**Background**

People recovering from a stroke or hand injury need hundreds of assisted hand movements a day, most of them at home. A home-therapy brand selling online wants a soft pneumatic rehabilitation glove for the right hand, worked by its existing table-top air unit. The glove travels by parcel post. Leaks, and gloves that will not go on, come back as returns.

**Goals**

- Bend and straighten all five digits. The little finger's last two joints may move as one.
- Range from straight: at least 60° at finger knuckles, 80° at middle joints, 50° at end joints and 65° at both thumb joints.
- Never push a knuckle more than 25° beyond straight, or another joint more than 5°.
- Carry 0.1 kg at each fingertip (a ball, an empty cup) through the whole stroke.
- Complete the fastest stroke in one second.
- Let the wearer's other hand take any digit out of the exercise.
- Leave most of the palm open for holding things.

**Constraints**

- Hand: index links 42 and 30 mm, middle and ring links 44 and 33 mm; finger roots about 18 mm apart; girth 70 to 75 mm on fingers, 75 to 80 mm on the thumb.
- Air unit: +100 and −60 kPa, 15 l/min free flow, through a plain 6 mm socket 10 mm deep. A hand pull must disconnect and vent the glove.
- No electrical parts on the hand.
- Reach a unit 1 m from the wrist; at most 210 g complete.
- Lose no more than 5 kPa a minute at 50 kPa.
- Skin contact to ISO 10993.
- 10,000 a year; a middle-priced product, so cost matters.
- The maker draws on an ordinary soft-goods and small-appliance supply chain: textile cutting, welding, shaping and sewing, plastic and rubber moulding, machining, sheet metal, printing and catalogue fittings.

The designer's answer:

## What a fingertip load asks of a knuckle

A mass of 0.1 kg weighs 0.98 N. With every index joint at half range, the load sits about 80 mm from the knuckle, so the knuckle needs 0.98 × 80 = 78 N mm, plus the finger's own weight. On the straight finger the load alone asks 0.98 × 94 = 92 N mm. Closing and opening both need power, because many patients cannot open the hand themselves.

## Where the drive goes

| Option | At the brief's limits | Verdict |
|---|---|---|
| Tendons along the palm | 78 N mm on a lever of about 10 mm is 8 N of cable pull, across the gripping side; the air must first be turned into pull | Loses |
| Rigid linkage | Needs pivots aligned with every joint of every wearer | Loses |
| One long bellows per digit | About 104 mm unsupported on the straight index; bows sideways under thrust | Loses |
| One bellows per joint, on the back | Longest anchor pitch 48 mm; palm stays open | Chosen |

There are thirteen bellows: three each on index, middle and ring finger, two each on thumb and little finger. Pressure lengthens them and curls the digit. Suction stacks the folds and opens it. The wearer's joints are the hinges.

Neoprene alone would stretch under the thrust instead of bending the finger. A woven polyester stay tape, 4 × 0.4 mm, therefore runs from each base anchor along one side of the digit, round the fingertip and back. It is bar-tacked at every anchor.

## Bellows size, and what reaches the finger

The crests are 16 mm and the roots 11.1 mm across. With a 0.6 mm wall the mean diameter is 13 mm.

- Closing: 0.1 N/mm² × 133 mm² = 13 N
- Opening: 0.06 × 133 = 8 N

A 12 mm bellows with 8 mm roots would give about 7 N. On the knuckle's 16 mm lever that is 111 N mm before losses. The index knuckle is estimated to keep 95 of the chosen size's 13 × 16 = 208 N mm; the same share here would leave about 51, under the 78 needed. A 20 mm one is wider than the 18 mm finger spacing.

The bellows are unguided and bow as the joint bends, so the finger gets much less than thrust times lever. The "gives" figures below are estimates to be tested. The needs are for the payload alone, in its worst direction, with all joints at the same share of their range.

| Joint | Half range: needs / gives, N mm | Full range: needs / gives, N mm |
|---|---|---|
| Index knuckle | 78 / 95 | 43 / 18 |
| Index middle | 48 / 120 | 41 / 15 |
| Index end | 21 / 180 | 21 / 30 |
| Middle, ring knuckle | 84 / 125 | 50 / 75 |
| Middle, ring middle | 52 / 115 | 47 / 35 |
| Middle, ring end | 22 / 230 | 22 / 130 |
| Little knuckle | 62 / 130 | 49 / 60 |
| Little end | 22 / 170 | 22 / 20 |
| Thumb knuckle | 53 / 190 | 44 / 85 |
| Thumb end | 23 / 190 | 23 / 65 |

Opening leaves at least 55 N mm at the index knuckle, 45 at the middle and ring knuckles, 40 at the little one, and 50 at the middle and ring fingers' middle joints. All of these are below what the payload asks at half range, so opening against the load is not assured, and a very stiff hand will not open.

## Folds as the end stop

A fold sucked shut takes 1.6 mm. Fold counts are chosen to fill the gap between anchors on a straight digit. At the middle finger's knuckle, 16 × 1.6 = 25.6 mm in a gap of 25.8 mm. The index knuckle has 22.4 mm of folds in 29.8 mm, so it stops (29.8 − 22.4) / 20.7 rad, about 20°, beyond straight. The brief allows a knuckle 25° and other joints 5°. Folds that shut to 1.5 mm would let them reach 24° and 5°, so shut folds must be measured under full suction before their number is fixed.

## Cloth that already knows the bend

On a flat strip, the middle finger's 220° of bend would demand 3.84 rad × 11 mm = 42 mm of stretch. Separate panels, each shaped over one joint at a partly closed rest posture, build in 175° of that, or 34 mm. The index is shaped straighter, at 79° in all, so its cloth stretches more.

Panels lap 16 mm under each anchor that stands between two joints, where the foot is sewn through both layers. Each digit is held by a fingertip pocket and one narrow loop. The roots of the long fingers stay bare on the palm side.

## Anchors and the sealed chain

Each anchor is a sewn foot and a snap-on cap. Between them sits a rigid PVC spigot piece with a 7.5 mm waist. Its shoulders pass thrust and pull to the foot's post and to two ribs in the cap.

Bellows necks of 9.9 mm bore are solvent-cemented onto 9.8 mm spigots. A 10.2 mm bead stretches each neck, seals it and holds it while the cement cures. With the caps off, a whole chain lifts out.

## Taking one finger out

Solenoid valves would bring wires onto the hand. Pinch clips would crease the tubes. Each digit gets a quarter-turn valve instead: a beaded rubber sleeve on a stem, 8.7 mm over the beads in an 8 mm bore, squeezed 0.35 mm a side. Shutting off alone would trap the air and hold the digit even after the hose is pulled. A 1.2 mm vent therefore leads from one side of the sleeve down the stem to its foot, where a groove lets the air out past the cloth. Shut, the valve turns that side to the digit, which empties and hangs loose; open, that side faces plain wall. Left half turned, the valve leaks supply air; it has end stops, and the friction of the squeezed sleeve has to hold the knob at them. The grip lies along the tube when the valve is open, its point toward the digit.

## Tubes, hose and wrist box

One 6 × 4 mm hose feeds a distributor in a 56 × 38 × 14 mm box on the wrist. From there 5 × 3 mm tubes run through the valves to the digits, and none bends tighter than 15 mm. The box's rear wall squeezes the hose by 0.7 mm, so a tug reaches the box before the barb.

## Pieces and how they are made

At 10,000 gloves a year the anchors alone take 180,000 caps, so moulds pay.

| Pieces | Material | Process and what it asks |
|---|---|---|
| Hand back, cuff flap, 13 panels, 5 pockets | Nylon-faced neoprene, 1.5 mm | Shaped hot over lasts or pads, then trimmed; smooth curves |
| Wrist band, palm strap, 5 loops | Same | Die-cut flat |
| Hook patches | Hook tape | Die-cut |
| 13 bellows, 7 kinds | Polyether TPU, Shore A 75 | Injection-moulded on two cores that size both necks; folds shallow enough to strip off |
| Feet, caps, box, distributor, bungs, knobs, valve plugs | ABS | Injection-moulded with draft; slots in the caps form the snap hooks |
| Link spools, inlet nipples, tip plugs | Rigid PVC | Injection-moulded; takes the solvent cement |
| Valve bodies, hose plug | Acetal | Injection-moulded with side cores |
| Valve seals | NBR | Pressed |
| Tubes, hose, O-ring, four 2.2 × 9.5 mm screws, stay tape | – | Bought |

## Building and repairing it

1. Sew the panels to the hand back, then add tapes, feet, loops, pockets, cuff flap and straps.
2. Load distributor, tubes and hose into the box, screw it shut and bond it to the cloth.
3. Build the valves, with a pin in each vent to set the knob the right way round, and push them onto their feed tubes with the open knob's point away from the tube. Either mistake would make a shut valve vent the supply instead of the digit.
4. Push a branch tube onto each inlet nipple and its valve, lay the spigot pieces in the open feet, squeeze each bellows short and cement it on.
5. Hold the spigot pieces down in their feet, leak-test at 100 kPa, and only then snap on the caps.
6. Fit the hose plug.

Tubes pull off their barbs for replacement. The box screws are reached from below by folding back the cloth beside the bond.

## Check against the brief

| Target | Verdict |
|---|---|
| Ranges | To be tested; laid out for at least 70° knuckles, 90° middle, 60° end, 75° thumb, with as little as 15 N mm left at the end |
| Beyond straight | To be tested; at 1.6 mm a shut fold, about 20° at the index knuckle and about 1° elsewhere |
| 0.1 kg through the stroke | **Missed**: closing carries the payload alone at half range by estimate, with only 17 N mm left at the index knuckle for the finger's own weight, but not into a full fist at the index knuckle, the middle joints or the little finger's end; opening falls short at the finger knuckles and at the middle and ring fingers' middle joints; near straight to be tested. The bellows must be guided against bowing and carried higher above the joints on taller anchors; how high has to be worked out from torque measured in both strokes, and it costs more air per stroke. The model below has neither the guides nor the added height, and can't be released without them |
| One-second stroke | To be tested; about 170 cm³ of free air, or 10 l/min on average, as drawn; higher bellows take more, and the unit gives 15 l/min at most, less under pressure |
| Any digit out | Shut-off and venting met: five hand valves; turning them with one hand to be tested, as each body hangs only in its tubes and needs a seat on the hand back if it turns along |
| Open palm | Met: the strap covers at most 83 × 24 mm = 20 cm² of about 64 cm² between cuff and knuckles; loops and pockets lie on the digits |
| Finger links | Met: drawn 42.5 and 30.2 mm on the index, 44 and 33 mm on middle and ring finger |
| Girth | To be tested; rings of 68 and 74 mm must stretch 10% and 8% |
| Socket, hand-pull venting | Fit met: 5.8 mm nose, 9 mm long, with O-ring; pull to be tested; venting met: with the hose out, a digit whose valve is open empties through the hose, and one that is shut off has emptied through its valve's vent |
| No electrics | Met |
| 1 m reach | Met: 1.2 m hose, about 10 mm of it inside the box |
| 210 g | To be weighed; estimated at 170 to 190 g as drawn, to which guides and taller anchors add |
| Leakage, skin contact, parcel post | To be tested |
| Cost | Not costed; seven bellows moulds, the sewing and 26 cemented necks a glove have to be priced |

Three more points stay open. Unpowered, the glove rests partly closed, so it must be held open by suction, with its valves open, while it goes on; whether the air unit can hold its suction that long, without starting to close the hand, must be checked; if not, the panels must be shaped straighter. The tape passes 4 mm above the knuckle axis, so at 70° the hand back creeps 4 × 1.22 = 5 mm; wearers must try whether it rubs, and if so the tape must run lower. The fatigue life of the folds is unknown: even 200 movements a day make 73,000 a year, so bellows must be cycled over the full stroke, and wall or fold radius changed if they crack.

design.py (build123d, millimetres) builds the pieces and their assembly, and ends with product, the parts list, where each made piece names the folder of its shop programs. Its other words: bodies: what moves as one, the first standing still; joins: how the copies of a body hold; joints: a tree, each at 0 in the pose drawn; stops: copies that meet at the end of a range; springs: their two ends; cables: drawn only; order: each copy with the way it comes from, and how far; show: about six seconds of the product at work; stands: false if it is held, hung or bolted down; slings: cloth or cord fast to two bodies; yearly: how many are made in a year; spec: the ratings, loads, sizes and flows of such a product; drives: what moves each axis; tools: tool points with their payload. Part 1 of 2:

FILE: design.py
"""Soft pneumatic rehabilitation glove, right hand: 13 bellows on five digits, five hand valves, one hose.

Hand coordinates: x across the hand toward the little finger, y toward the fingers, z out of the
back of the hand; the origin lies under the middle of the wrist box. WORN raises the hand.
"""
import math
from bisect import bisect
from functools import cache
from itertools import accumulate
from typing import NamedTuple

from build123d import *


WORN = Pos(0, 0, 112.9) * Rot(90, 0, 0) * Rot(0, 0, 37)
DRAFT = 1
SLOPE, PIN_SLOPE = math.tan(math.radians(DRAFT)), 0.011
PLAY = 0.1
BOTTOM = (Align.CENTER, Align.CENTER, Align.MIN)
SIDES = (1, -1)

# ---- Cloth: nylon-faced neoprene
CLOTH = 1.5
SQUEEZE = 0.3  # by which a seam or a sewn foot presses into it
BACK = Pos(0, 0, -24) * Rot(-10, 0, 0)  # the plane of the hand back's lower edge
# y, thumb side, little-finger side, crown's x, height, fullness on each side; the crown lies flat under the wrist box
BACK_ROWS = [
    (-28, -37, 23, -3, 17.9, 4, 5.5),
    (-20, -38, 23.5, -3, 19.3, 4, 5.5),
    (-12, -39, 24, -3, 20.7, 4, 5.5),
    (-4, -39.5, 24, -3, 22.1, 4, 5.5),
    (4, -43, 24, -3, 23.5, 3.6, 5.5),
    (12, -48.5, 24, -4, 24.9, 2.8, 4.6),
    (20, -52.5, 24.5, -6, 26, 1.9, 3.2),
    (28, -53, 25.5, -9, 27.5, 1.55, 2.4),
    (36, -51.5, 27, -12, 29, 1.65, 2.2),
    (44, -52, 28.5, -15, 30.5, 2.1, 2.2),
    (52, -58, 30, -18, 32, 2.3, 2.2),
    (60, -68.5, 32, -20, 33.5, 2.3, 2.2),
    (68, -76, 35.5, -21, 35, 2.2, 2.2),
    (76, -78, 39.5, -21, 36.5, 2.1, 2.2),
    (84, -78, 43.5, -21, 38, 2, 2.2),
    (92, -78, 46, -21, 39, 2, 2.2),
    (100, -78, 47.5, -21, 39.5, 2, 2.2),
    (108, -78, 48, -21, 40, 2, 2.2),
]
SKIRT = 7  # the last runs on below the edge
CUFF_START, CUFF_END = -4, 24
CUFF_ROWS = BACK_ROWS[2:8]
TONGUE_W, TONGUE_X, TONGUE_END, TONGUE_CORNER = 36, -3, -21.5, 4  # it runs on under the whole length of the box
KNUCKLE_SEAM = [(-85, 50), (-72, 62), (-61, 72), (-52, 79), (-40, 81), (-28, 84), (-4, 87), (16, 89), (34, 89), (52, 88)]
CUFF_DEPTH, CUFF_FULLNESS, CUFF_REACH = 19, 2.5, 6
WRAP, TRIM = 70, 15  # degrees: a knuckle panel to each side of its crown, and its last beyond that
KNUCKLE_ROUND = 7  # of a finger's middle line, at a joint
BLEND = 15  # behind it a knuckle panel lies under the hand back, beyond it on the finger
LAYER = CLOTH - SQUEEZE  # every seam of a digit is a lap: of two layers, the inner lies so far inside the outer
ALLOWANCE = 6  # lap of a knuckle panel under the hand back, and of loop and pocket inside the tip panel
PANEL_LAP = 16  # of panel on panel, under an anchor whose foot is sewn through both
TOE = 4  # from the last anchor's middle to the centre of the round fingertip
POCKET_LENGTH, LOOP_W, UNDER_DROP = 22, 12, 3  # pocket and loop hang so far under the digit's middle line, for its girth
STAY_W, STAY_T, STAY_ANGLE = 4, 0.4, 64  # stay tape, which gives 1 % at 20 N; degrees from the crown at which it passes a knuckle
STRAP_W, STRAP_NECK, STRAP_TAB, STRAP_WEB = 27, 14, 10, 13  # its tab, from the middle of the round end, then its neck
STRAP_AT, STRAP_HEADING = (-48.5, 66), 7
STRAP_TURN, STRAP_PALM = (11, -24.5, 11), (16, -51, 45.5)  # across the palm it runs, veers and runs on
STRAP_PALM_W, STRAP_LAP = 24, 7
STRAP_BENDS = ((-17, 15), (-154, 7), (51, 10), (-135, 11))  # angle, inside radius
BAND_W, BAND_LAP, BAND_BEND, BAND_TAB = 24, 9, (-90, 19), 20
PATCH_L, PATCH_W, PATCH_T, PATCH_CORNER = 24, 18, 1, 4  # hook tape
THREAD_D, STITCHED = 0.6, [(-8, -4), (-4, -8), (10, -8), (10, 8), (-4, 8), (-8, 4)]  # the box stitch follows the tab's round end

# ---- Bellows, and what joins them
BELLOWS_GRADE = "polyether TPU, Shore A 75, 10 MPa"
CEMENT = "polyurethane solvent cement (THF), for TPU on rigid PVC"
CREST_D, BELLOWS_WALL = 16, 0.6
NECK_D = 11.1  # roots and necks alike; they stretch by less than half as they strip over the core's crests
FOLD_R, NECK_L = 0.5, 6  # of the wall's middle at crest and root; a neck's bond
SPIGOT_D, SPIGOT_BORE, SPIGOT_END = 9.8, 7.4, 8.8  # of rigid PVC, cemented into a neck; its end, from the middle of its anchor
WIPER_D, WIPER_AT = 10.2, 6.5  # a bead on each spigot stretches the neck, seals it, and holds it while the cement cures
WAIST_D, WAIST_BORE, WAIST_L = 7.5, 5.1, 6.2  # between two spigots; its shoulders hand thrust and pull to the anchor
SPIGOT_WALL = (SPIGOT_D - SPIGOT_BORE) / 2
BARB_ROOT = WAIST_L / 2 + SPIGOT_WALL  # of an inlet nipple, from the middle of its anchor

# ---- Anchors
ANCHOR_W, ANCHOR_L, ANCHOR_H, CHAIN_Z = 17, 18, 16.5, 8.5
CAP_LIFT, CAP_ROUND = 1.3, 1.2
CAP_WALL, CAP_SIDE = 1.9, 1.6
SLOT_L, SLOT_W, SLOT_PITCH = 10, 1.2, 8.6
HOOK_T, HOOK_CATCH, HOOK_FOOT, CATCH_Z = 1, 0.7, 2, 3.8
SOLE_T, BACK_R = 1.4, 45  # a sole is hollowed to the finger, or to this radius of the hand back
STITCH_D, STITCH_X, STITCH_YS = 1.3, 6.8, (-6, -2, 2, 6)  # a row of needle holes in each wing of the sole
FOOT_WALL, POST_W, POST_TOP, CRADLE_TOP = 1.6, 9.4, 6.2, 5.4  # a post under the waist, a cradle under each neck that also centres the cap
SEAT_D, WAIST_SEAT_D, POST_L = NECK_D + 3 * PLAY, WAIST_D + 3 * PLAY, WAIST_L - 2 * PLAY
KEEPER_T, KEEPER_W, KEEPER_Z = 1.2, 6.2, 11.5  # two ribs in the cap stand against the waist's shoulders

# ---- Tubes: 5 x 3 branches and a 6 x 4 hose; a barb's stem and crest are so much over the bore, its tip so much under
TUBE_D, TUBE_BORE, HOSE_D, HOSE_BORE = 5, 3, 6, 4
STEM_OVER, BARB_OVER, TIP_UNDER, BARB_L, PORT_D, INLET_D = 0.6, 0.9, 0.3, 6, 1.5, 2.1
HOSE_L, HOSE_DENSITY = 1200, 0.0012  # it reaches a pump unit on the table; grams a mm3
HOSE_END, HOSE_HEADING = (35, -150, 6), 15.5

# ---- Hand valves: a greased rubber sleeve on a stem turns a quarter turn in the body
KNOB_D, KNOB_POINT, KNOB_Z, KNOB_T, GRIP_H, GRIP_W = 15.5, 9.8, 5.7, 2.2, 3, 4.4
VALVE_D, VALVE_BORE, VALVE_END = 11, 8, 4  # the body ends this far above and below its ports
VALVE_TAPER, VALVE_PLAY = 0.01, 0.2  # the bore's draft on the radius; the end play of plug and knob
SEAL_D, SEAL_END, BEAD_D, BEAD_FOOT, BEAD_LAND, SEAL_STRETCH = 7, 3, 8.7, 1.4, 0.5, 0.2
STEM_D, STEM_FLATS, STEM_TOP, JOURNAL_D, HUB_D, FLANGE_T = 5, 4, 6.8, 7.8, 7.65, 1
VALVE_TURN, LUG_AT, LUG_ARC = 90, 22.5, 45  # two lugs of the knob meet two teeth on the body
HUB_Z, PLUG_FOOT = SEAL_END + VALVE_PLAY, -VALVE_END - VALVE_PLAY - FLANGE_T
VENT_D = 1.2  # it opens the digit's side of a shut valve to the room
# place, heading, pitch, roll, and how far the knob is turned from open; so laid, no tube bends tighter than three diameters
VALVES = {
    "thumb": ((-38.2, 30.2, -1.9), 62, -31, -21, VALVE_TURN),
    "index": ((-14.8, 37.1, 7.3), 30, 2.5, 0, 0),
    "middle": ((3.3, 40.9, 7), 4, -1, 8, VALVE_TURN),
    "ring": ((18, 39.8, 1.8), -8, -10, 20, VALVE_TURN),
    "little": ((32.4, 48.8, -6), -17, -24.5, 18, VALVE_TURN),
}

# ---- Wrist box
BOX_W, BOX_L, BOX_H, BOX_WALL, BOX_CORNER, BOX_ROUND = 56, 38, 14, 2.4, 3.5, 2.5
BOX = Pos(0, 0, BOX_H / 2 - 2 * SQUEEZE)  # the middle of its seam; the base is bedded in the cloth over its whole bond
LIP_H, LIP_T, LIP_PLAY, RIB_T, PORT_PITCH = 1.2, 1, 0.2, 1.2, 7.5
HOSE_GRIP = 0.7  # by which the rear wall squeezes the hose
PORTS = [PORT_PITCH * k for k in range(-2, 3)]
GATE_PLAY = 0.3  # round a feed tube in the front wall
GALLERY_Y, GALLERY_L, GALLERY_D, GALLERY_BORE = -5, 38, 7.2, 4
BUNG_D, BUNG_L, BUNG_HEAD = 6, 1.5, 1
SCREW_X, SCREW_YS, SCREW_SEAT = 22.5, (-13, 4), -4.6  # 2.2 x 9.5 tapping screws, from below
SCREWS = [(side * SCREW_X, y) for side in SIDES for y in SCREW_YS]
SCREW_D, SCREW_L, HEAD_D, HEAD_H, PILOT_D, BOSS_D = 2.2, 9.5, 4.2, 1.83, 1.7, 4.8
BOSS_Z = -2  # the lid's bosses reach below the seam, for two diameters of full thread

# ---- Hose plug: its nose fits the pump unit's 6 mm socket
PLUG_D, PLUG_GRIP_D, PLUG_GRIP_L, PLUG_NOSE_L = 5.8, 10, 11, 9
RING_BORE, RING_CORD, GROOVE_D, GROOVE_W = 3.5, 1.5, 3.7, 1.9

# ---- Drive: air on the bellows' mean section, 13 N closing and 8 N opening, levered about the wearer's joint against the stay tapes.
# An unguided bellows bows as the joint bends, so its torque falls toward the fist, and each joint is rated for what is left there.
# A diaphragm pump that draws 0.6 bar of vacuum compresses 2.5 to 1; its relief valve is set to 1 bar
PRESSURE_BAR, STROKE_SECONDS = 1, 1


class Joint(NamedTuple):
    panel: str  # names the cloth over it
    bellows: str  # joints of one name share one mould
    bend: float
    most: float  # its range, from straight
    before: float  # from the wearer's joint back to the middle of an anchor
    after: float  # and on to the next
    folds: int  # of the bellows; sucked shut to 1.6 each, they fill the gap of the straight joint and end the opening stroke
    arch: float  # of the bellows, over the line between its necks
    closing: tuple  # N mm that the bowed bellows and the cloth leave for the finger: at half of the range, and fully bent
    opening: float  # and the least that they leave on the way back
    follow: float = 0.25  # share by which the folds turn with the arch; for the rest they slide on each other


class Digit(NamedTuple):
    base: tuple  # of its first anchor on the hand back
    heading: float
    roll: float  # of the plane in which it bends, from upright on the hand back
    radius: float  # inside the outer layer of cloth
    chain: float  # the anchors sit this many degrees round the finger
    cloth: float  # and the crown of the knuckle panel this many
    root: float  # cloth behind the knuckle
    joints: tuple
    flare: tuple = (0, 0)  # the cloth is wider by these shares where it joins the hand back: thumb side, far side
    bed: float = SQUEEZE  # by which the middle of its base foot presses into the hand back


# All axes of a digit are parallel, and the four fingers close side by side. Loop and panel close a ring of 68 mm, on the thumb of 74.
WIDE, SLIM = 12, 11
FINGER_R = SLIM + LAYER
THUMB = Joint("Thumb knuckle", "Thumb", 66, 75, 15.5, 19, 10, 10.5, (190, 85), 60)
FINGER = Joint("Finger middle", "Finger", 60, 90, 27, 17, 16, 10, (115, 35), 50)
KNUCKLE = FINGER._replace(most=70, closing=(125, 75), opening=45)
FINGER_TIP = Joint("Finger tip", "Finger tip", 55, 60, 16, 18.3, 10, 5, (230, 130), 95)
DIGITS = {
    "thumb": Digit((-60.5, 57), 56, -7.5, WIDE, 0, 90 - WRAP, 14, (THUMB, THUMB._replace(panel="Thumb tip", most=80, closing=(190, 65), opening=85)), flare=(0, 0.3)),
    "index": Digit((-25.5, 73), 0, 24.5, SLIM, -9, -12, 27, (
        # its anchors stand so far apart that its folds stack 20 degrees beyond straight, which a knuckle has to spare
        Joint("Index knuckle", "Index knuckle", 9, 70, 32, 16, 14, 5.5, (95, 18), 55, follow=0.1),
        Joint("Index middle", "Index middle", 30, 90, 26.5, 14.2, 14, 2, (120, 15), 75, follow=0.1),
        Joint("Index tip", "Index tip", 40, 70, 16, 17, 9, 9.5, (180, 30), 85)), flare=(0.3, 0.4)),
    "middle": Digit((0, 76.5), -6, 12.5, SLIM, 0, 0, 20, (KNUCKLE._replace(panel="Middle knuckle"), FINGER, FINGER_TIP), flare=(0.25, 0)),
    "ring": Digit((17, 69), -8.5, -6.5, SLIM, 0, 0, 11, (KNUCKLE._replace(panel="Ring knuckle"), FINGER, FINGER_TIP)),
    "little": Digit((36.5, 85.5), -12.5, -27.5, SLIM, 0, 90 - WRAP, 16.5, (
        Joint("Little knuckle", "Little knuckle", 83, 90, 12, 29, 14, 14.5, (130, 60), 40),
        FINGER_TIP._replace(most=90, closing=(170, 20), opening=90)), bed=0.7),
}


# ======== Places
def way(place, direction):
    return (place * Pos(*direction)).position - place.position


def on_hand(point, up):
    """Where a line leaves the inside of the hand back, and the normal there."""
    return max(hand_surface().find_intersection_points(Axis(point, up)), key=lambda hit: hit[0].dot(up))


@cache
def base_sole(digit):
    """The first anchor stands square on the hand back."""
    d = DIGITS[digit]
    point, normal = on_hand(Vector(*d.base, 0), Vector(0, 0, 1))
    ahead = normal.cross(way(Rot(0, 0, d.heading), (1, 0, 0)))
    return Location(Plane(point + normal * (CLOTH - d.bed), x_dir=ahead.cross(normal), z_dir=normal))


def chain_place(digit):
    """The middle of the bellows chain, from the middle line of the straight digit."""
    d = DIGITS[digit]
    return (Rot(0, d.chain, 0) * Pos(0, 0, d.radius + LAYER + CHAIN_Z)).position


@cache
def links(digit):
    """The frames of the digit's metacarpal, at the knuckle where it ends, and of its links, each at the joint where it begins."""
    d = DIGITS[digit]
    frames, run = [base_sole(digit) * Pos(0, 0, CHAIN_Z) * Rot(0, d.roll, 0) * Pos(-chain_place(digit)) * Pos(0, d.joints[0].before, 0)], 0
    for k, joint in enumerate(d.joints):
        frames.append(frames[-1] * Pos(0, run + joint.before if k else 0, 0) * Rot(-joint.bend, 0, 0))
        run = joint.after
    return frames


def bisector(digit, k):
    """The middle of joint k, z halving its bend."""
    return links(digit)[k + 1] * Rot(DIGITS[digit].joints[k].bend / 2, 0, 0)


@cache
def anchors(digit):
    """The soles of a digit's anchors."""
    d = DIGITS[digit]
    return [base_sole(digit), *(f * Pos(0, j.after, 0) * Rot(0, d.chain, 0) * Pos(0, 0, d.radius + LAYER) for f, j in zip(links(digit)[1:], d.joints))]


@cache
def bore(digit, k):
    """The middle of anchor k's bore, x square to the plane of the chain."""
    place = anchors(digit)[k] * Pos(0, 0, CHAIN_Z)
    across = way(links(digit)[0], (1, 0, 0))
    return Location(Plane(place.position, x_dir=across, z_dir=across.cross(way(place, (0, 1, 0)))))


@cache
def bellows_place(digit, k):
    """The root of the near neck of the bellows over joint k, y toward that of the far one."""
    near, far = ((bore(digit, k + n) * Pos(0, side * (ANCHOR_L / 2 + PLAY), 0)).position for n, side in enumerate(SIDES))
    across = way(links(digit)[0], (1, 0, 0))
    return Location(Plane(near, x_dir=across, z_dir=across.cross(far - near)))


def count(digit):
    return len(DIGITS[digit].joints)


def panel_radius(digit, k):
    """The tip panel is an outer layer; toward the hand, inner and outer take turns."""
    return DIGITS[digit].radius - LAYER * ((count(digit) - 1 - k) % 2)


def panel_place(digit, k):
    """z halves the bend of joint k; on a knuckle panel it leans toward the crown, and on a tip panel it stands square on the fingertip."""
    d = DIGITS[digit]
    if k == count(digit) - 1:
        return links(digit)[-1]
    return bisector(digit, k) * Rot(0, 0 if k else d.cloth * math.cos(math.radians(d.joints[0].bend / 3)), 0)


def pocket_place(digit):
    return links(digit)[-1] * Pos(0, DIGITS[digit].joints[-1].after + TOE, -UNDER_DROP) * Rot(0, 180, 0)


def loop_place(digit):
    """The inside of one end of the loop, x toward the palm."""
    d = DIGITS[digit]
    return links(digit)[-2] * Pos(d.radius - LAYER, d.joints[-2].after + (LOOP_W - PANEL_LAP) / 2, SQUEEZE) * Rot(0, 90, 0)


@cache
def strap_place():
    point, normal = on_hand(Vector(*STRAP_AT, 0), Vector(0, 0, 1))
    ahead = way(Rot(0, 0, STRAP_HEADING), (0, 1, 0))
    return Location(Plane(point + normal * (CLOTH + PATCH_T - SQUEEZE), x_dir=normal.cross(ahead).cross(normal), z_dir=normal))


def strap_patch_place():
    return strap_place() * Pos(PATCH_L / 2 - PATCH_W / 2, 0, -PATCH_T)


def band_place():
    side = CUFF_ROWS[1][2] + CLOTH - SQUEEZE
    drop = CUFF_DEPTH + CLOTH + PATCH_T - SQUEEZE - BAND_BEND[1]
    return BACK * Pos(side, CUFF_START + BAND_W / 2, BAND_LAP - drop) * Rot(0, 90, 0)


def band_patch_place():
    return band_place() * leg_frames(band_legs())[-1] * Pos(BAND_TAB - PATCH_L / 2 + PATCH_W / 2, 0, -PATCH_T)


def valve_place(digit):
    at, heading, pitch, roll, _ = VALVES[digit]
    return Pos(*at) * Rot(0, 0, heading) * Rot(pitch, roll, 0)


def knob_place(digit):
    return valve_place(digit) * Rot(0, 0, -VALVES[digit][-1])


GALLERY = BOX * Pos(0, GALLERY_Y, 0)
HOSE_PLUG = Pos(*HOSE_END) * Rot(0, 0, 180 + HOSE_HEADING)
PLUG_RING_Y = PLUG_GRIP_L + PLUG_NOSE_L - 3


# ======== Cloth
def arch(y, left, right, crown, height, full_left, full_right, count=20):
    """Evenly spaced points over one row, from skirt to skirt."""
    fine = [Vector(left, y, -SKIRT)]
    for step in range(181):
        c, s = math.cos(math.radians(step)), math.sin(math.radians(step))
        side, full = (left, full_left) if c > 0 else (right, full_right)
        fine.append(Vector(crown + (side - crown) * abs(c) ** (2 / full), y, height * s ** (2 / full)))
    fine.append(Vector(right, y, -SKIRT))
    run = [0, *accumulate((b - a).length for a, b in zip(fine, fine[1:]))]
    spots = [(bisect(run, s := run[-1] * k / count) - 1, s) for k in range(1, count)]
    return [fine[0], *(fine[i] + (fine[i + 1] - fine[i]) * ((s - run[i]) / (run[i + 1] - run[i])) for i, s in spots), fine[-1]]


def surface(rows):
    """A smooth face through rows of points, its outside up."""
    face = Shell.make_loft([Wire([Edge.make_spline(row, parameters=list(range(len(row))))]) for row in rows]).face()
    return face if face.normal_at(0.5, 0.5).Z > 0 else -face


@cache
def back_surface():
    return surface([arch(*row) for row in BACK_ROWS])


@cache
def hand_surface():
    return BACK * back_surface()


@cache
def cuff_surface():
    """The underside of the wrist, turned over."""
    return surface([arch(y, -right, -left, -crown, CUFF_DEPTH, CUFF_FULLNESS, CUFF_FULLNESS) for y, left, right, crown, *_ in CUFF_ROWS])


def back_outline():
    with BuildSketch() as outline:
        with BuildLine():
            Spline(*KNUCKLE_SEAM)
            Polyline(KNUCKLE_SEAM[-1], (KNUCKLE_SEAM[-1][0], CUFF_START), (KNUCKLE_SEAM[0][0], CUFF_START), KNUCKLE_SEAM[0])
        make_face()
        with Locations((TONGUE_X, CUFF_START)):
            RectangleRounded(TONGUE_W, 2 * (CUFF_START - TONGUE_END), TONGUE_CORNER)
    return outline.sketch


def cuff_outline():
    with BuildSketch() as outline:
        with Locations((-CUFF_REACH, CUFF_START)):
            Rectangle(70, CUFF_END - CUFF_START, align=Align.MIN)
        fillet(outline.vertices().group_by(Axis.X)[0], 6)
    return outline.sketch


def cloth(inside, outline, above=-60):
    """Cloth that lies on a face and is cut to an outline."""
    with BuildPart() as piece:
        thicken(inside, amount=CLOTH)
        extrude(Pos(0, 0, above) * outline, amount=120, dir=(0, 0, 1), mode=Mode.INTERSECT)
    return piece.part


def make_hand_back():
    return cloth(back_surface(), back_outline(), above=0)


def make_cuff_flap():
    return cloth(cuff_surface(), cuff_outline(), above=0)


def steps(a, b, count):
    return [a + (b - a) * i / count for i in range(count + 1)]


def plan(points):
    return [(p.X, p.Y) for p in points]


def knuckle_run(digit):
    """Along the crown of a knuckle panel: its start, the end of its bend, and its end."""
    d = DIGITS[digit]
    joint, bend = d.joints[0], math.radians(d.joints[0].bend)
    cut, arc = KNUCKLE_ROUND * math.tan(bend / 2), (panel_radius(digit, 0) + KNUCKLE_ROUND) * bend
    return cut - d.root, arc, arc - cut + joint.after + PANEL_LAP / 2


def knuckle_spot(digit, s, angle, inset=0):
    """A point inside the knuckle panel, s along its crown and angle round the finger."""
    d, radius, (start, arc, end) = DIGITS[digit], panel_radius(digit, 0) - inset, knuckle_run(digit)
    bend, bent = d.joints[0].bend, min(max(s, 0), arc)
    behind = links(digit)[0] * Pos(0, -KNUCKLE_ROUND * math.tan(math.radians(bend / 2)), -KNUCKLE_ROUND)
    frame = behind * Rot(-bend * bent / arc, 0, 0) * Pos(0, s - bent, KNUCKLE_ROUND) * Rot(0, d.cloth, 0)
    spread = 1 + d.flare[angle > 0] * min(max((end - PANEL_LAP - s) / (end - PANEL_LAP - start), 0), 1) * abs(math.sin(math.radians(angle)))
    point = (frame * Pos(radius * spread * math.sin(math.radians(angle)), 0, radius * math.cos(math.radians(angle)))).position
    share = min(max(1 - (s - start - ALLOWANCE) / BLEND, 0), 1)
    if share:
        up = way(behind * Rot(0, d.cloth, 0), (0, 0, 1))
        near, normal = on_hand(point, up)
        point += (near - up * (LAYER + inset) / normal.dot(up) - point) * (3 * share**2 - 2 * share**3)
    return point


@cache
def knuckle_form(digit):
    """The inside face and the outline of the cloth over the knuckle."""
    (start, _, end), to_panel = knuckle_run(digit), panel_place(digit, 0).inverse()

    def spot(s, angle):
        return (to_panel * Pos(knuckle_spot(digit, s, angle))).position

    inside = surface([[spot(s, a) for a in steps(-WRAP - TRIM, WRAP + TRIM, 12)] for s in steps(start - 3, end + 3, 18)])
    with BuildSketch() as outline:
        with BuildLine():
            for s in (start, end):
                Spline(*plan(spot(s, a) for a in steps(-WRAP, WRAP, 12)))
            for side in SIDES:
                Spline(*plan(spot(s, side * WRAP) for s in steps(start, end, 12)))
        make_face()
    return inside, outline.sketch


def make_thumb_knuckle_panel():
    return cloth(*knuckle_form("thumb"))


def make_index_knuckle_panel():
    return cloth(*knuckle_form("index"))


def make_middle_knuckle_panel():
    return cloth(*knuckle_form("middle"))


def make_ring_knuckle_panel():
    return cloth(*knuckle_form("ring"))


def make_little_knuckle_panel():
    return cloth(*knuckle_form("little"))


def sleeve_ends(digit, k):
    """The digit's middle line at both ends of a middle or tip panel, and at its joint between them."""
    joint, here = DIGITS[digit].joints[k], panel_place(digit, k).inverse()
    far = here * links(digit)[k + 1]
    reach = TOE if k == count(digit) - 1 else PANEL_LAP / 2
    return far * Rot(joint.bend, 0, 0) * Pos(0, -joint.before - PANEL_LAP / 2, 0), far, far * Pos(0, joint.after + reach, 0)


def sleeve_skirt(digit, k):
    """A middle panel reaches down to the digit's middle line, and a tip panel its allowance further."""
    return ALLOWANCE if k == count(digit) - 1 else 0


def finger(digit, k, radius, skirt):
    """The back of the digit under a middle or tip panel, on straight sides; it runs on beyond the panel's open ends."""
    (start, joint, end), tip = sleeve_ends(digit, k), k == count(digit) - 1
    start, end = start * Pos(0, -PANEL_LAP, 0), end * Pos(0, 0 if tip else PANEL_LAP, 0)
    with BuildPart() as body:
        with BuildLine() as middle:
            FilletPolyline(start.position, joint.position, end.position, radius=KNUCKLE_ROUND)
        with BuildSketch(Plane(end * Rot(90, 0, 0))) as section:
            Circle(radius)
            split(bisect_by=-Plane.XZ)
            if skirt:
                Rectangle(2 * radius, skirt, align=(Align.CENTER, Align.MAX))
        sweep(path=middle.wire())
        if tip:
            with BuildSketch(Plane(end * Rot(90, 0, 0))):
                add(section.sketch_local)
                split(bisect_by=Plane.YZ)
            revolve(axis=Axis(end.position, (0, 0, 1)), revolution_arc=180)
    return body.part


def sleeve_outline(digit, k):
    """The plan of a middle or tip panel; its open ends are cut square to the digit."""
    (start, _, end), radius = sleeve_ends(digit, k), panel_radius(digit, k)
    outside = radius + CLOTH
    with BuildSketch() as outline:
        with Locations((0, start.position.Y)):
            Rectangle(2 * outside, end.position.Y - start.position.Y, align=(Align.CENTER, Align.MIN))
        for place in (start, end):
            with Locations((0, place.position.Y)):
                lean = abs(way(place, (0, 0, radius)).Y)
                Ellipse(radius, lean) if lean > PLAY else Circle(outside)
    return outline.sketch


def sleeve(digit, k):
    radius, skirt = panel_radius(digit, k), sleeve_skirt(digit, k)
    with BuildPart() as piece:
        add(finger(digit, k, radius + CLOTH, skirt))
        add(finger(digit, k, radius, skirt), mode=Mode.SUBTRACT)
        with BuildSketch():
            add(sleeve_outline(digit, k))
        extrude(amount=3 * ANCHOR_L, both=True, mode=Mode.INTERSECT)
        if skirt:
            with Locations(sleeve_ends(digit, k)[0]):
                Box(4 * radius, 2 * PANEL_LAP, radius, align=(Align.CENTER, Align.MAX, Align.MAX), mode=Mode.SUBTRACT)
    return piece.part


def make_thumb_tip_panel():
    return sleeve("thumb", 1)


def make_index_middle_panel():
    return sleeve("index", 1)


def make_index_tip_panel():
    return sleeve("index", 2)


def make_finger_middle_panel():
    return sleeve("middle", 1)


def make_finger_tip_panel():
    return sleeve("middle", 2)


def fingertip(radius, length, wall):
    """The pad of a fingertip: half a round along y that ends in a ball about the origin, on straight sides."""
    with BuildPart() as tip:
        with BuildSketch():
            Circle(radius)
            Rectangle(2 * radius, length, align=(Align.CENTER, Align.MAX))
            split(bisect_by=Plane.YZ)
        revolve(axis=Axis.Y)
        split(bisect_by=Plane.XY)
        extrude(tip.faces().filter_by(Plane.XY), amount=wall, dir=(0, 0, -1))
    return tip.part


def pocket(radius):  # its rim lies inside the tip panel, all round
    inside = radius - LAYER
    with BuildPart() as piece:
        add(fingertip(inside + CLOTH, POCKET_LENGTH - inside, UNDER_DROP))
        add(fingertip(inside, POCKET_LENGTH, 2 * UNDER_DROP), mode=Mode.SUBTRACT)
    return piece.part


def make_wide_pocket():
    return pocket(WIDE)


def make_slim_pocket():
    return pocket(SLIM)


class Leg(NamedTuple):
    """A flat stretch of a strap, which enters along x."""
    right: list  # corners of its edges: x, y, radius
    left: list
    exit: Location
    width: float  # at the exit
    bend: tuple = None  # that follows: angle, inside radius


def straight_leg(length, width, bend):
    return Leg(*([(0, s * width / 2, 0), (length, s * width / 2, 0)] for s in (-1, 1)), Pos(length, 0), width, bend)


def veering_leg(before, turn, after, enter, width, bend):
    leave, mitre = Pos(before, 0) * Rot(0, 0, turn) * Pos(after, 0), math.tan(math.radians(turn / 2)) * enter / 2
    ends = {s: (leave * Pos(0, s * width / 2)).position for s in SIDES}
    edges = [[(0, s * enter / 2, 0), (before - s * mitre, s * enter / 2, 10 - s * math.copysign(6, turn)), (ends[s].X, ends[s].Y, 0)] for s in (-1, 1)]
    return Leg(*edges, leave, width, bend)


def strap_legs():
    dive, web, down, up = STRAP_BENDS
    tab = [[(-STRAP_W / 2, s * STRAP_W / 2, STRAP_W / 2 - 0.5), (STRAP_TAB, s * STRAP_W / 2, 0)] for s in (-1, 1)]
    neck = [[(0, s * STRAP_W / 2, 0), (STRAP_WEB, s * STRAP_NECK / 2, 0)] for s in (-1, 1)]
    return [Leg(*tab, Pos(STRAP_TAB, 0), STRAP_W, dive), Leg(*neck, Pos(STRAP_WEB, 0), STRAP_NECK, web),
            veering_leg(*STRAP_TURN, STRAP_NECK, STRAP_NECK, down), veering_leg(*STRAP_PALM, STRAP_NECK, STRAP_PALM_W, up),
            straight_leg(STRAP_LAP, STRAP_PALM_W, None)]


def band_legs():
    tab = [[(0, s * BAND_W / 2, 0), (BAND_TAB + BAND_W / 2, s * BAND_W / 2, BAND_W / 2 - 0.5)] for s in (-1, 1)]
    return [straight_leg(BAND_LAP, BAND_W, BAND_BEND), Leg(*tab, Location(), BAND_W)]


def loop_legs(radius):
    return [straight_leg(UNDER_DROP + SQUEEZE, LOOP_W, bend) for bend in ((-180, radius - LAYER), None)]


def bend_centre(leg):
    angle, radius = leg.bend
    return Pos(0, 0, CLOTH + radius if angle > 0 else -radius)


def leg_frames(legs):
    frames = [Location()]
    for leg in legs[:-1]:
        frames.append(frames[-1] * leg.exit * bend_centre(leg) * Rot(0, -leg.bend[0], 0) * bend_centre(leg).inverse())
    return frames


def strap(legs):
    with BuildPart() as piece:
        for leg, frame in zip(legs, leg_frames(legs)):
            corners = leg.right + leg.left[::-1]
            with BuildSketch(Plane(frame)) as flat:
                Polygon(*(c[:2] for c in corners), align=None)
                for x, y, radius in corners:
                    if radius:
                        fillet(flat.vertices().sort_by_distance((x, y, 0))[0], radius)
            extrude(amount=CLOTH, dir=way(frame, (0, 0, 1)))
            if leg.bend:
                end, (angle, _) = frame * leg.exit, leg.bend
                with BuildSketch(Plane(end * Pos(0, 0, CLOTH / 2) * Rot(0, 90, 0))):
                    Rectangle(CLOTH, leg.width)
                revolve(axis=Axis((end * bend_centre(leg)).position, way(end, (0, -angle, 0))), revolution_arc=abs(angle))
    return piece.part


def make_palm_strap():
    return strap(strap_legs())


def make_wrist_band():
    return strap(band_legs())


# A band under the finger behind its pocket, both ends inside the tip panel; the root of a long finger stays bare on the palm side
def make_wide_loop():
    return strap(loop_legs(WIDE))


def make_slim_loop():
    return strap(loop_legs(SLIM))


def make_hook_patch():
    with BuildPart() as piece:
        with BuildSketch():
            RectangleRounded(PATCH_L, PATCH_W, PATCH_CORNER)
        extrude(amount=PATCH_T)
    return piece.part


# ======== Bellows
@cache
def bellows_line(digit, k):
    """The centre line of the folds, from neck to neck."""
    joint, here = DIGITS[digit].joints[k], bellows_place(digit, k).inverse()
    near, far = here * bore(digit, k), here * bore(digit, k + 1)
    end = (far * Pos(0, -ANCHOR_L / 2 - PLAY, 0)).position
    ways = [way(place, (0, 1, 0)) for place in (near, Location(), far)]
    return Edge.make_spline([Vector(), end / 2 + Vector(0, 0, joint.arch), end], tangents=ways, scale=False)


def fold_frame(digit, k, fold):
    """The plane of a root, or half a fold further that of a crest."""
    joint, line = DIGITS[digit].joints[k], bellows_line(digit, k)
    t = fold / joint.folds
    even = ((line % 0) * (1 - t) + (line % 1) * t).normalized()
    return Plane(line @ t, x_dir=(1, 0, 0), z_dir=(line % t) * joint.follow + even * (1 - joint.follow))


def bellows_skin(digit, k, inside=False):
    """The faces of the outer or the inner skin, and its two end rings: straight necks and flanks, round crests and roots."""
    folds, out = DIGITS[digit].joints[k].folds, -BELLOWS_WALL / 2 if inside else BELLOWS_WALL / 2
    root, crest = ((d - BELLOWS_WALL) / 2 for d in (NECK_D, CREST_D))
    run, rise = bellows_line(digit, k).length / folds / 2, crest - root - 2 * FOLD_R
    steep = math.atan2(rise, run) + math.asin(2 * FOLD_R / math.hypot(run, rise))

    def bend(fold, radius, side, start=-1, end=1):
        """A crest (side 1) or a root (-1): the ring before it, its face and the ring after it."""
        at, r = fold_frame(digit, k, fold), FOLD_R + side * out
        arc = [(radius - side * (FOLD_R - r * math.cos(steep * share)), 0, r * math.sin(steep * share)) for share in (start, (start + end) / 2, end)]
        face = Face.revolve(at * Edge.make_three_point_arc(*arc), 360, Axis(at.origin, at.z_dir))
        return at.offset(arc[0][2]) * Edge.make_circle(arc[0][0]), face, at.offset(arc[2][2]) * Edge.make_circle(arc[2][0])

    folded = [bend(n / 2, crest, 1) if n % 2 else bend(n / 2, root, -1) for n in range(1, 2 * folds)]
    bends = [bend(0, root, -1, start=0), *folded, bend(folds, root, -1, end=0)]
    ends = [fold_frame(digit, k, fold).offset(side * NECK_L) * Edge.make_circle(root + out) for fold, side in ((0, -1), (folds, 1))]
    rings = [ends[0], *(ring for before, _, after in bends for ring in (before, after)), ends[1]]
    return [*(face for _, face, _ in bends), *map(ruled, rings[::2], rings[1::2])], ends


def ruled(a, b):
    return Face.make_surface_from_curves(a, b)


def bellows(digit, k):
    (outside, rims), (inside, bores) = bellows_skin(digit, k), bellows_skin(digit, k, inside=True)
    with BuildPart() as piece:
        add(Solid(Shell([*outside, *inside, *map(ruled, rims, bores)])))
    return piece.part


def make_thumb_bellows():
    return bellows("thumb", 0)


def make_index_knuckle_bellows():
    return bellows("index", 0)


def make_index_middle_bellows():
    return bellows("index", 1)


def make_index_tip_bellows():
    return bellows("index", 2)


def make_finger_bellows():
    return bellows("middle", 0)


def make_finger_tip_bellows():
    return bellows("middle", 2)


def make_little_knuckle_bellows():
    return bellows("little", 0)


def turned(profile):
    """A profile of (radius, y) revolved about y."""
    with BuildPart() as body:
        with BuildSketch():
            Polygon(*profile, align=None)
        revolve(axis=Axis.Y)
    return body.part


def barb_profile(tube_bore, root):
    """The outside of a hose barb that points along +y from root."""
    r, tip = tube_bore / 2, root + BARB_L
    return [(r + STEM_OVER / 2, root), (r + STEM_OVER / 2, tip - 2.6), (r + BARB_OVER / 2, tip - 2.5), (r + STEM_OVER / 2, tip - 0.6), (r - TIP_UNDER / 2, tip)]


def barb(tube_bore, root):
    """The same as a solid, its stem reaching back to the origin."""
    return turned([(0, 0), ((tube_bore + STEM_OVER) / 2, 0), *barb_profile(tube_bore, root)[1:], (0, root + BARB_L)])


def spigot_profile():
    """The outside of a spigot that points along -y, from its lead-in over the waist to the far shoulder."""
    r, face = SPIGOT_D / 2, WAIST_L / 2
    wiper = [(r, -WIPER_AT - 0.8), (WIPER_D / 2, -WIPER_AT - 0.2), (WIPER_D / 2, -WIPER_AT + 0.2), (r, -WIPER_AT + 0.4)]
    return [(0, -SPIGOT_END), (r - 0.4, -SPIGOT_END), (r, 0.6 - SPIGOT_END), *wiper, (r, -face), (WAIST_D / 2, -face), (WAIST_D / 2, face), (r, face)]


def spigot_way(*beyond):
    """The air way through that spigot, and on through the given points."""
    step = WAIST_L / 2 + SPIGOT_WALL
    return turned([(0, -SPIGOT_END), (SPIGOT_BORE / 2, -SPIGOT_END), (SPIGOT_BORE / 2 - 0.05, -step - 0.5), (WAIST_BORE / 2, -step), *beyond, (0, beyond[-1][1])])


def spool_ways():
    half = spigot_way((WAIST_BORE / 2 - 0.05, 0))
    return [Rot(0, 0, 180) * half, half]


def make_link_spool():
    half = spigot_profile()[:-2]
    with BuildPart() as piece:
        add(turned([*half, *((r, -y) for r, y in reversed(half))]))
        add(spool_ways(), mode=Mode.SUBTRACT)
    return piece.part


def nipple_bore():
    return spigot_way((WAIST_BORE / 2 - 0.1, WAIST_L / 2 - 1), (PORT_D / 2, WAIST_L / 2), (PORT_D / 2, BARB_ROOT + BARB_L))


def make_inlet_nipple():
    with BuildPart() as piece:
        add(turned([*spigot_profile(), (SPIGOT_D / 2, BARB_ROOT), *barb_profile(TUBE_BORE, BARB_ROOT), (0, BARB_ROOT + BARB_L)]))
        add(nipple_bore(), mode=Mode.SUBTRACT)
    return piece.part


def tip_plug_bore():
    return spigot_way((WAIST_BORE / 2 - 0.15, ANCHOR_L / 2 - SPIGOT_WALL))


def make_tip_plug():  # its end fills the gate of the last anchor
    r, end, shoulder = NECK_D / 2, ANCHOR_L / 2, WAIST_L / 2 + SPIGOT_WALL
    with BuildPart() as piece:
        add(turned([*spigot_profile(), (SPIGOT_D / 2, shoulder - PLAY), (WAIST_D / 2, shoulder), (WAIST_D / 2, end - SPIGOT_WALL - PLAY),
                    (r, end - SPIGOT_WALL), (r, end - 0.4), (r - 0.4, end - PLAY), (0, end)]))
        add(tip_plug_bore(), mode=Mode.SUBTRACT)
    return piece.part


# ======== Anchors
def block(width, length, z0, z1, taper=DRAFT, corner=0.0, at=(0, 0)):
    """A drafted block, of the given size at z0 and narrowing toward z1."""
    with BuildPart() as body:
        with BuildSketch(Plane.XY.offset(z0)):
            with Locations(at):
                RectangleRounded(width, length, corner) if corner else Rectangle(width, length)
        extrude(amount=z1 - z0, taper=taper)
    return body.part


def seats():
    """Room for both necks, and for the waist between them."""
    neck, waist, face = SEAT_D / 2, WAIST_SEAT_D / 2, POST_L / 2 + PLAY / 2
    half = [(0, -ANCHOR_L), (neck, -ANCHOR_L), (neck, -face), (waist, -face)]
    with BuildPart() as seat:
        with Locations((0, 0, CHAIN_Z)):
            add(turned([*half, *((r, -y) for r, y in reversed(half))]))
    return seat.part


def cap_outside():
    with BuildPart() as body:
        add(block(ANCHOR_W, ANCHOR_L, CAP_LIFT, ANCHOR_H, corner=CAP_ROUND + 0.5))
        fillet(body.faces().sort_by(Axis.Z)[-1].edges(), CAP_ROUND)
    return body.part


def cap_slots():
    """The windows over the hooks, down to their catches."""
    return [block(SLOT_W + 0.2, SLOT_L + 0.2, ANCHOR_H, CATCH_Z - PLAY, taper=DRAFT / 2, at=(side * SLOT_PITCH / 2, 0)) for side in SIDES]


def make_anchor_cap():
    ceiling, face, tip = ANCHOR_H - CAP_WALL, SLOT_PITCH / 2 + SLOT_W / 2 - 0.1, POST_W / 2 - HOOK_CATCH
    catch, back = CATCH_Z - PLAY, SLOT_PITCH / 2 + SLOT_W / 2 + HOOK_T
    with BuildPart() as cap:
        add(cap_outside())
        add(block(ANCHOR_W - 2 * CAP_SIDE, ANCHOR_L - 2 * CAP_WALL, CAP_LIFT, ceiling, corner=0.7), mode=Mode.SUBTRACT)
        add([block(KEEPER_W, KEEPER_T, ceiling, KEEPER_Z, at=(0, side * (POST_L - KEEPER_T) / 2)) for side in SIDES])
        # gates for the foot's cradles and the necks
        add([block(SEAT_D, 2 * CAP_WALL, CHAIN_Z, 0, taper=-DRAFT, at=(0, side * (ANCHOR_L - CAP_WALL) / 2)) for side in SIDES], mode=Mode.SUBTRACT)
        add(seats(), mode=Mode.SUBTRACT)
        # a snap hook on each side of the waist
        with BuildPart():
            with BuildSketch(Plane.XZ):
                Polygon((face + 0.2, HOOK_FOOT), (back, HOOK_FOOT), (back + 0.2, ceiling), (face, ceiling), (face, catch), (tip, catch), (tip, catch - 0.4), align=None)
            extrude(amount=POST_L, both=True)
            add(block(ANCHOR_W, POST_L, ceiling, HOOK_FOOT), mode=Mode.INTERSECT)
            mirror(about=Plane.YZ)
        add(cap_slots(), mode=Mode.SUBTRACT)
    return cap.part


def foot_windows():
    """Under the two ledges of the post, which the cap's hooks catch."""
    return [block(FOOT_WALL + 0.2, POST_L + 0.6, -SOLE_T, CATCH_Z, at=(side * (POST_W / 2 - 0.3), 0)) for side in SIDES]


def stitch_holes():
    """They widen toward the cloth."""
    hole = upright([(0, -ANCHOR_W / 4), (STITCH_D / 2 + ANCHOR_W / 4 * SLOPE, -ANCHOR_W / 4), (STITCH_D / 2 - SOLE_T * SLOPE, SOLE_T), (0, SOLE_T)])
    return [Pos(side * STITCH_X, y) * hole for side in SIDES for y in STITCH_YS]


def limb(radius, lift=0.0):
    """The round of a finger or of the hand back under a sole."""
    with BuildPart() as body:
        with Locations((0, 0, lift - radius)):
            Cylinder(radius, 4 * ANCHOR_L, rotation=(90, 0, 0))
    return body.part


def foot(radius):
    with BuildPart() as piece:
        add(block(ANCHOR_W + 0.2, ANCHOR_L, -ANCHOR_W / 4, SOLE_T, corner=CAP_ROUND + 0.5))
        add(limb(radius, SOLE_T), mode=Mode.INTERSECT)
        add(block(POST_W, POST_L, 0, POST_TOP))
        add(block(POST_W - 3 * FOOT_WALL - 0.6, POST_L - 2 * FOOT_WALL + 0.4, POST_TOP, FOOT_WALL), mode=Mode.SUBTRACT)
        add([block(SEAT_D, FOOT_WALL, -SOLE_T, CRADLE_TOP, at=(0, side * (ANCHOR_L / 2 - 0.2 - FOOT_WALL / 2))) for side in SIDES])
        add([limb(radius), seats(), *foot_windows(), *stitch_holes()], mode=Mode.SUBTRACT)
    return piece.part


def make_anchor_foot():
    return foot(FINGER_R)


def make_base_foot():
    return foot(BACK_R)


# ======== Valves
def upright(profile):
    """A profile of (radius, z) revolved about z."""
    with BuildPart() as body:
        with BuildSketch(Plane.XZ):
            Polygon(*profile, align=None)
        revolve(axis=Axis.Z)
    return body.part


def port(diameter, start, end, slope=0.0):
    """A cored air way along y; with a slope it widens toward its end."""
    return turned([(0, start), (diameter / 2 - abs(end - start) * slope, start), (diameter / 2, end), (0, end)])


def valve_ports():
    return [port(PORT_D, side * (VALVE_BORE / 2 - 0.5), side * (VALVE_D / 2 + BARB_L)) for side in SIDES]


def lugs(inner, z0, z1, start):
    """Two sectors, half a turn apart, out to the body's rim."""
    outer = VALVE_D / 2 - VALVE_END * SLOPE
    with BuildPart() as body:
        for angle in (start, start + 180):
            with BuildSketch(Plane(Rot(0, 0, angle) * Plane.XZ.location)):
                Polygon((inner, z0), (outer, z0), (outer, z1), (inner, z1), align=None)
            revolve(axis=Axis.Z, revolution_arc=LUG_ARC)
    return body.part


def valve_bore():
    r = VALVE_BORE / 2
    wall = [(r + 0.4, -VALVE_END), (r, 0.6 - VALVE_END), (r, VALVE_END)]
    return upright([(0, -VALVE_END), *((x - z * VALVE_TAPER, z) for x, z in wall), (0, VALVE_END)])


def make_valve_body():
    r = VALVE_D / 2
    with BuildPart() as body:
        add(upright([(0, -VALVE_END), (r - VALVE_END * SLOPE, -VALVE_END), (r, 0), (r - VALVE_END * SLOPE, VALVE_END), (0, VALVE_END)]))
        with PolarLocations(0, 2):
            add(barb(TUBE_BORE, r))
        add([valve_bore(), *valve_ports()], mode=Mode.SUBTRACT)
        add(lugs(VALVE_BORE / 2 - VALVE_END * VALVE_TAPER, VALVE_END, KNOB_Z - VALVE_PLAY, LUG_AT))
    return body.part


def stem(z0, z1, over=0.0):
    """Round with two flats, which face the ports of an open valve."""
    with BuildPart() as body:
        for z in (z0, z1):
            with BuildSketch(Plane.XY.offset(z)):
                Circle((STEM_D + over) / 2 - z * PIN_SLOPE)
                Rectangle(2 * STEM_D, STEM_FLATS + over - 2 * z * PIN_SLOPE, mode=Mode.INTERSECT)
        loft(ruled=True)
    return body.part


def plug_cores():
    """Blind holes from the foot and from the top keep the stem's wall even."""
    return [upright([(0, end), (1, end), (0.95, floor), (0, floor)]) for end, floor in ((PLUG_FOOT, -2), (STEM_TOP, 2))]


def plug_vent():
    """A slot down the side of the stem that a shut valve turns to the digit, and a groove from it across the foot to the rim."""
    return [block(VENT_D, VENT_D, PLUG_FOOT, VENT_D / 2, at=(0.3 - STEM_D / 2, 0)),
            block(VALVE_D, VENT_D + 0.4, PLUG_FOOT, PLUG_FOOT + FLANGE_T / 2, at=(-VALVE_D / 2, 0))]


def make_valve_plug():
    r, flange, under = JOURNAL_D / 2, VALVE_D / 2, PLUG_FOOT + FLANGE_T
    with BuildPart() as plug:
        add(upright([(0, PLUG_FOOT), (flange, PLUG_FOOT), (flange, under), (r, under), (r, -HUB_Z), (0, -HUB_Z)]))
        add(stem(-HUB_Z, STEM_TOP))
        chamfer(plug.faces().sort_by(Axis.Z)[-1].edges(), 0.3)
        add([*plug_cores(), *plug_vent()], mode=Mode.SUBTRACT)
        Cylinder(PORT_D / 2, VALVE_D, rotation=(90, 0, 0), mode=Mode.SUBTRACT)
    return plug.part


def seal_bore():
    return stem(-SEAL_END, SEAL_END, -SEAL_STRETCH)


def seal_ways(reach=BEAD_D / 2):
    return [port(PORT_D, side * (STEM_FLATS / 2 - 0.5), side * reach) for side in SIDES]


def seal_vents():
    """One meets the slot in the stem. The stem shuts the other, so that the seal goes on either way round."""
    return [Rot(0, 0, 90) * port(VENT_D, side * (STEM_D / 2 - 0.5), side * BEAD_D / 2) for side in SIDES]


def make_valve_seal():
    """Two ring beads seal to the outside. Four beads between them part two cells on the air way from two on the vents."""
    core, crest, middle = SEAL_D / 2, BEAD_D / 2, SEAL_END - BEAD_FOOT / 2
    bead = [(core, -BEAD_FOOT / 2), (crest, -BEAD_LAND / 2), (crest, BEAD_LAND / 2), (core, BEAD_FOOT / 2)]
    with BuildPart() as seal:
        with BuildSketch(Plane.XY.offset(-middle)):
            with PolarLocations(0, 4, start_angle=45):
                Polygon((0, -BEAD_FOOT / 2), *bead, (0, BEAD_FOOT / 2), align=None)
        extrude(amount=2 * middle)
        add(upright([(0, -SEAL_END), *((r, z - middle) for r, z in bead), *((r, z + middle) for r, z in bead), (0, SEAL_END)]))
        Cylinder(crest, 2 * SEAL_END, mode=Mode.INTERSECT)
        add([seal_bore(), *seal_ways(), *seal_vents()], mode=Mode.SUBTRACT)
    return seal.part


def knob_socket():
    return stem(HUB_Z, STEM_TOP + PLAY / 2, 2 * PLAY)

def make_valve_knob():
    edge, top, point = KNOB_D / 2, KNOB_Z + KNOB_T, KNOB_POINT + 0.4
    flank = math.acos(edge / point)
    with BuildPart() as knob:
        # drop-shaped disc, domed
        with BuildSketch(Plane.XY.offset(KNOB_Z)) as drop:
            Circle(edge)
            Polygon((0, 0), (edge * math.sin(flank), edge * math.cos(flank)), (0, point), (-edge * math.sin(flank), edge * math.cos(flank)), align=None)
            fillet(drop.vertices().sort_by(Axis.Y)[-1], 1.2)
        extrude(amount=KNOB_T + 1, taper=2 * DRAFT)
        add(upright([(0, KNOB_Z), (point + 1, KNOB_Z), (point + 1, top - 0.9), (0, top + 0.3)]), mode=Mode.INTERSECT)
        # grip
        for y, share in ((0.4 - edge, 0.45), (-edge / 2, 0.86), (0, 1), (KNOB_POINT / 2, 0.8), (KNOB_POINT - 0.9, 0.35)):
            with BuildSketch(Plane.XZ.offset(-y)):
                with Locations((0, KNOB_Z + KNOB_T / 2)):
                    Ellipse(GRIP_W / 2 * share, (GRIP_H + KNOB_T / 2) * (0.35 + 0.65 * share))
                    Rectangle(2 * GRIP_W, 2 * GRIP_H, align=(Align.CENTER, Align.MIN), mode=Mode.INTERSECT)
        loft()
        # hub, stop lugs and socket
        add(upright([(0, HUB_Z), (HUB_D / 2 - 0.05, HUB_Z), (HUB_D / 2, KNOB_Z), (0, KNOB_Z)]))
        add(lugs(STEM_D / 2, VALVE_END + VALVE_PLAY, KNOB_Z, LUG_AT - LUG_ARC))
        add(knob_socket(), mode=Mode.SUBTRACT)
    return knob.part


def make_o_ring():
    with BuildPart() as ring:
        Torus((RING_BORE + RING_CORD) / 2, RING_CORD / 2)
    return ring.part


# ======== Wrist box
def rim(inset, height, taper=DRAFT):
    """The plan of the box, inset and raised from the seam."""
    return block(BOX_W - 2 * inset, BOX_L - 2 * inset, 0, height, taper, BOX_CORNER - inset)


def box_outside(side):
    """The lid's (1) or the base's (-1) outer shape, from the seam."""
    with BuildPart() as body:
        add(rim(0, side * BOX_H / 2))
        fillet(body.faces().sort_by(Axis.Z)[-(side > 0)].edges(), BOX_ROUND)
    return body.part


@cache
def tube_gates(side):
    """Notches, open toward the seam, in the lid (1) or the base (-1): one along each feed tube where it
    crosses the front wall, and one for the hose, which the rear wall grips."""
    wall = Plane((0, (BOX_L - BOX_WALL) / 2, 0), z_dir=(0, 1, 0))
    seats = [(Plane((0, -BOX_L / 2, 0), x_dir=(1, 0, 0), z_dir=(0, 1, 0)), HOSE_D - HOSE_GRIP)]
    runs = [BOX.inverse() * feed_path(digit).edges()[1] for digit in DIGITS]
    crossings = [(point := run.intersect(wall)[0].center(), run.tangent_at(point)) for run in runs]
    crossings.append([(a + b) / 2 for a, b in zip(*crossings[-2:])])  # the last two tubes share a gate
    seats += [(Plane(point, x_dir=along.cross(Vector(0, 0, 1)), z_dir=along), TUBE_D + 2 * GATE_PLAY) for point, along in crossings]
    with BuildPart() as gates:
        for seat, d in seats:
            with BuildSketch(seat):
                Circle(d / 2)
                Polygon((-d / 2, 0), (d / 2, 0), *((x * (d / 2 + BOX_H / 2 * SLOPE), side * BOX_H / 2) for x in SIDES), align=None)
            extrude(amount=2 * BOX_WALL, both=True)
        Box(BOX_W, BOX_L - 2 * BOX_WALL - 2, 2 * BOX_H, mode=Mode.SUBTRACT)
    return gates.part


def box_half(side):
    floor = side * (BOX_H / 2 - BOX_WALL)
    with BuildPart() as half:
        add(box_outside(side))
        with BuildPart(mode=Mode.SUBTRACT) as room:
            add(rim(BOX_WALL, floor))
            fillet(room.faces().sort_by(Axis.Z)[-(side > 0)].edges(), 0.8)
        # cradles for the distributor, and screw bosses
        add([block(RIB_T + 0.1, GALLERY_D + 4, floor, side * PLAY, at=(s * 1.5 * PORT_PITCH, GALLERY_Y)) for s in SIDES])
        with Locations((0, GALLERY_Y, 0)):
            Cylinder(GALLERY_D / 2 + 1.5 * PLAY, GALLERY_L, rotation=(0, 90, 0), mode=Mode.SUBTRACT)
        with Locations(*SCREWS):
            add(upright([(0, BOSS_Z), (BOSS_D / 2, BOSS_Z), (BOSS_D / 2 + abs(floor - BOSS_Z) * SLOPE, floor), (0, floor)]))
    return half.part


def screw_pocket():
    r = HEAD_D / 2 + 0.25
    return upright([(0, -BOX_H / 2), (r + 0.05, -BOX_H / 2), (r, SCREW_SEAT), (SCREW_D / 2 + 0.2, SCREW_SEAT), (SCREW_D / 2 + 0.15, BOSS_Z), (0, BOSS_Z)])


def make_box_base():
    floor = BOX_WALL - BOX_H / 2
    with BuildPart() as base:
        add(box_half(-1))
        # the lip that locates the lid
        with BuildPart():
            add(rim(BOX_WALL - LIP_T, LIP_H))
            add(rim(BOX_WALL, LIP_H, taper=0), mode=Mode.SUBTRACT)
        add(tube_gates(-1), mode=Mode.SUBTRACT)
        with Locations(*SCREWS):
            add(upright([(0, floor), (HEAD_D / 2 + 1.5, floor), (HEAD_D / 2 + 1.4, SCREW_SEAT + 1.5), (0, SCREW_SEAT + 1.5)]))
            add(screw_pocket(), mode=Mode.SUBTRACT)
    return base.part


def make_box_lid():
    depth = SCREW_SEAT + SCREW_L + 0.7
    with BuildPart() as lid:
        add(box_half(1))
        with BuildPart(mode=Mode.SUBTRACT):
            add(rim(BOX_WALL - LIP_T - LIP_PLAY, LIP_H + LIP_PLAY))
            add(rim(BOX_WALL + 0.5, LIP_H + LIP_PLAY), mode=Mode.SUBTRACT)
        add(tube_gates(1), mode=Mode.SUBTRACT)
        with Locations(*SCREWS):
            add(upright([(0, BOSS_Z), (SCREW_D / 2 + 0.1, BOSS_Z), (PILOT_D / 2 + 0.04, BOSS_Z + 0.4), (PILOT_D / 2 - 0.02, depth), (0, depth)]), mode=Mode.SUBTRACT)
    return lid.part


def make_screw():
    with BuildPart() as screw:
        add(upright([(0, -SCREW_L), (0.2, -SCREW_L), (SCREW_D / 2, 1.76 - SCREW_L), (SCREW_D / 2, 0), (HEAD_D / 2, 0), (HEAD_D / 2, 1.06), (1.4, HEAD_H), (0, HEAD_H)]))
        with Locations((0, 0, HEAD_H)):
            Box(2.2, 0.5, 1.8, mode=Mode.SUBTRACT)
            Box(0.5, 2.2, 1.8, mode=Mode.SUBTRACT)
    return screw.part


def gallery_ways():
    """The air ways of the distributor: its two halves along x, the five outlets and the inlet."""
    tip = GALLERY_D / 2 + BARB_L
    halves = [Rot(0, 0, -side * 90) * port(GALLERY_BORE, 0, GALLERY_L / 2, PIN_SLOPE) for side in SIDES]
    return halves, [Pos(x, 0, 0) * port(PORT_D, 1, tip) for x in PORTS], port(INLET_D, -1, -tip, PIN_SLOPE)


def make_distributor():
    halves, outlets, inlet = gallery_ways()
    with BuildPart() as body:
        Cylinder(GALLERY_D / 2, GALLERY_L, rotation=(0, 90, 0))
        with Locations(*((x, 0) for x in PORTS)):
            add(barb(TUBE_BORE, GALLERY_D / 2))
        add(barb(HOSE_BORE, GALLERY_D / 2), rotation=(0, 0, 180))
        add([*halves, *outlets, inlet], mode=Mode.SUBTRACT)
    return body.part


def make_distributor_bung():
    r = GALLERY_BORE / 2 - PLAY
    with BuildPart() as bung:
        add(upright([(0, -BUNG_L), (r - 0.3, -BUNG_L), (r - 0.02, 0.4 - BUNG_L), (r, 0), (BUNG_D / 2, 0), (BUNG_D / 2 - 0.05, BUNG_HEAD), (0, BUNG_HEAD)]))
    return bung.part


# ======== Tubes
def ring_groove(at):
    return [(PLUG_D / 2, at - GROOVE_W / 2), (GROOVE_D / 2, at - GROOVE_W / 2), (GROOVE_D / 2, at + GROOVE_W / 2), (PLUG_D / 2, at + GROOVE_W / 2)]


def hose_plug_ways():
    return [port(INLET_D, PLUG_GRIP_L / 2, end, PIN_SLOPE) for end in (-BARB_L, PLUG_GRIP_L + PLUG_NOSE_L)]


def make_hose_plug():
    r, end, pitch = PLUG_D / 2, PLUG_GRIP_L + PLUG_NOSE_L, (PLUG_GRIP_L - 2) / 3
    fins = [p for k in range(4) for p in ((r + 0.3, k * pitch), (PLUG_GRIP_D / 2, k * pitch + 0.1), (PLUG_GRIP_D / 2, k * pitch + 1.7), (r + 0.3, k * pitch + 1.8))]
    with BuildPart() as plug:
        add(turned([(0, 0), *fins, (r, PLUG_GRIP_L), *ring_groove(PLUG_RING_Y), (r, end - 0.6), (r - 0.5, end), (0, end)]))
        add(barb(HOSE_BORE, 0), rotation=(0, 0, 180))
        add(hose_plug_ways(), mode=Mode.SUBTRACT)
    return plug.part


def tube_path(start, first, last, end):
    """Straight for first from one barb's root, and for last up to the other's; both point along their y."""
    a, b = (start * Pos(0, first, 0)).position, (end * Pos(0, last, 0)).position
    lead = (b - a).length * 0.35
    bend = Edge.make_bezier(a, a + way(start, (0, lead, 0)), b + way(end, (0, lead, 0)), b)
    return Wire([Edge.make_line(start.position, a), bend, Edge.make_line(b, end.position)])


def tube(path, outside=TUBE_D, inside=TUBE_BORE):
    with BuildPart() as piece:
        with BuildSketch(Plane(path @ 0, z_dir=path % 0)):
            Circle(outside / 2)
            Circle(inside / 2, mode=Mode.SUBTRACT)
        sweep(path=path)
    return piece.part


def nipple_place(digit):
    return bore(digit, 0) * Rot(0, 0, 180)
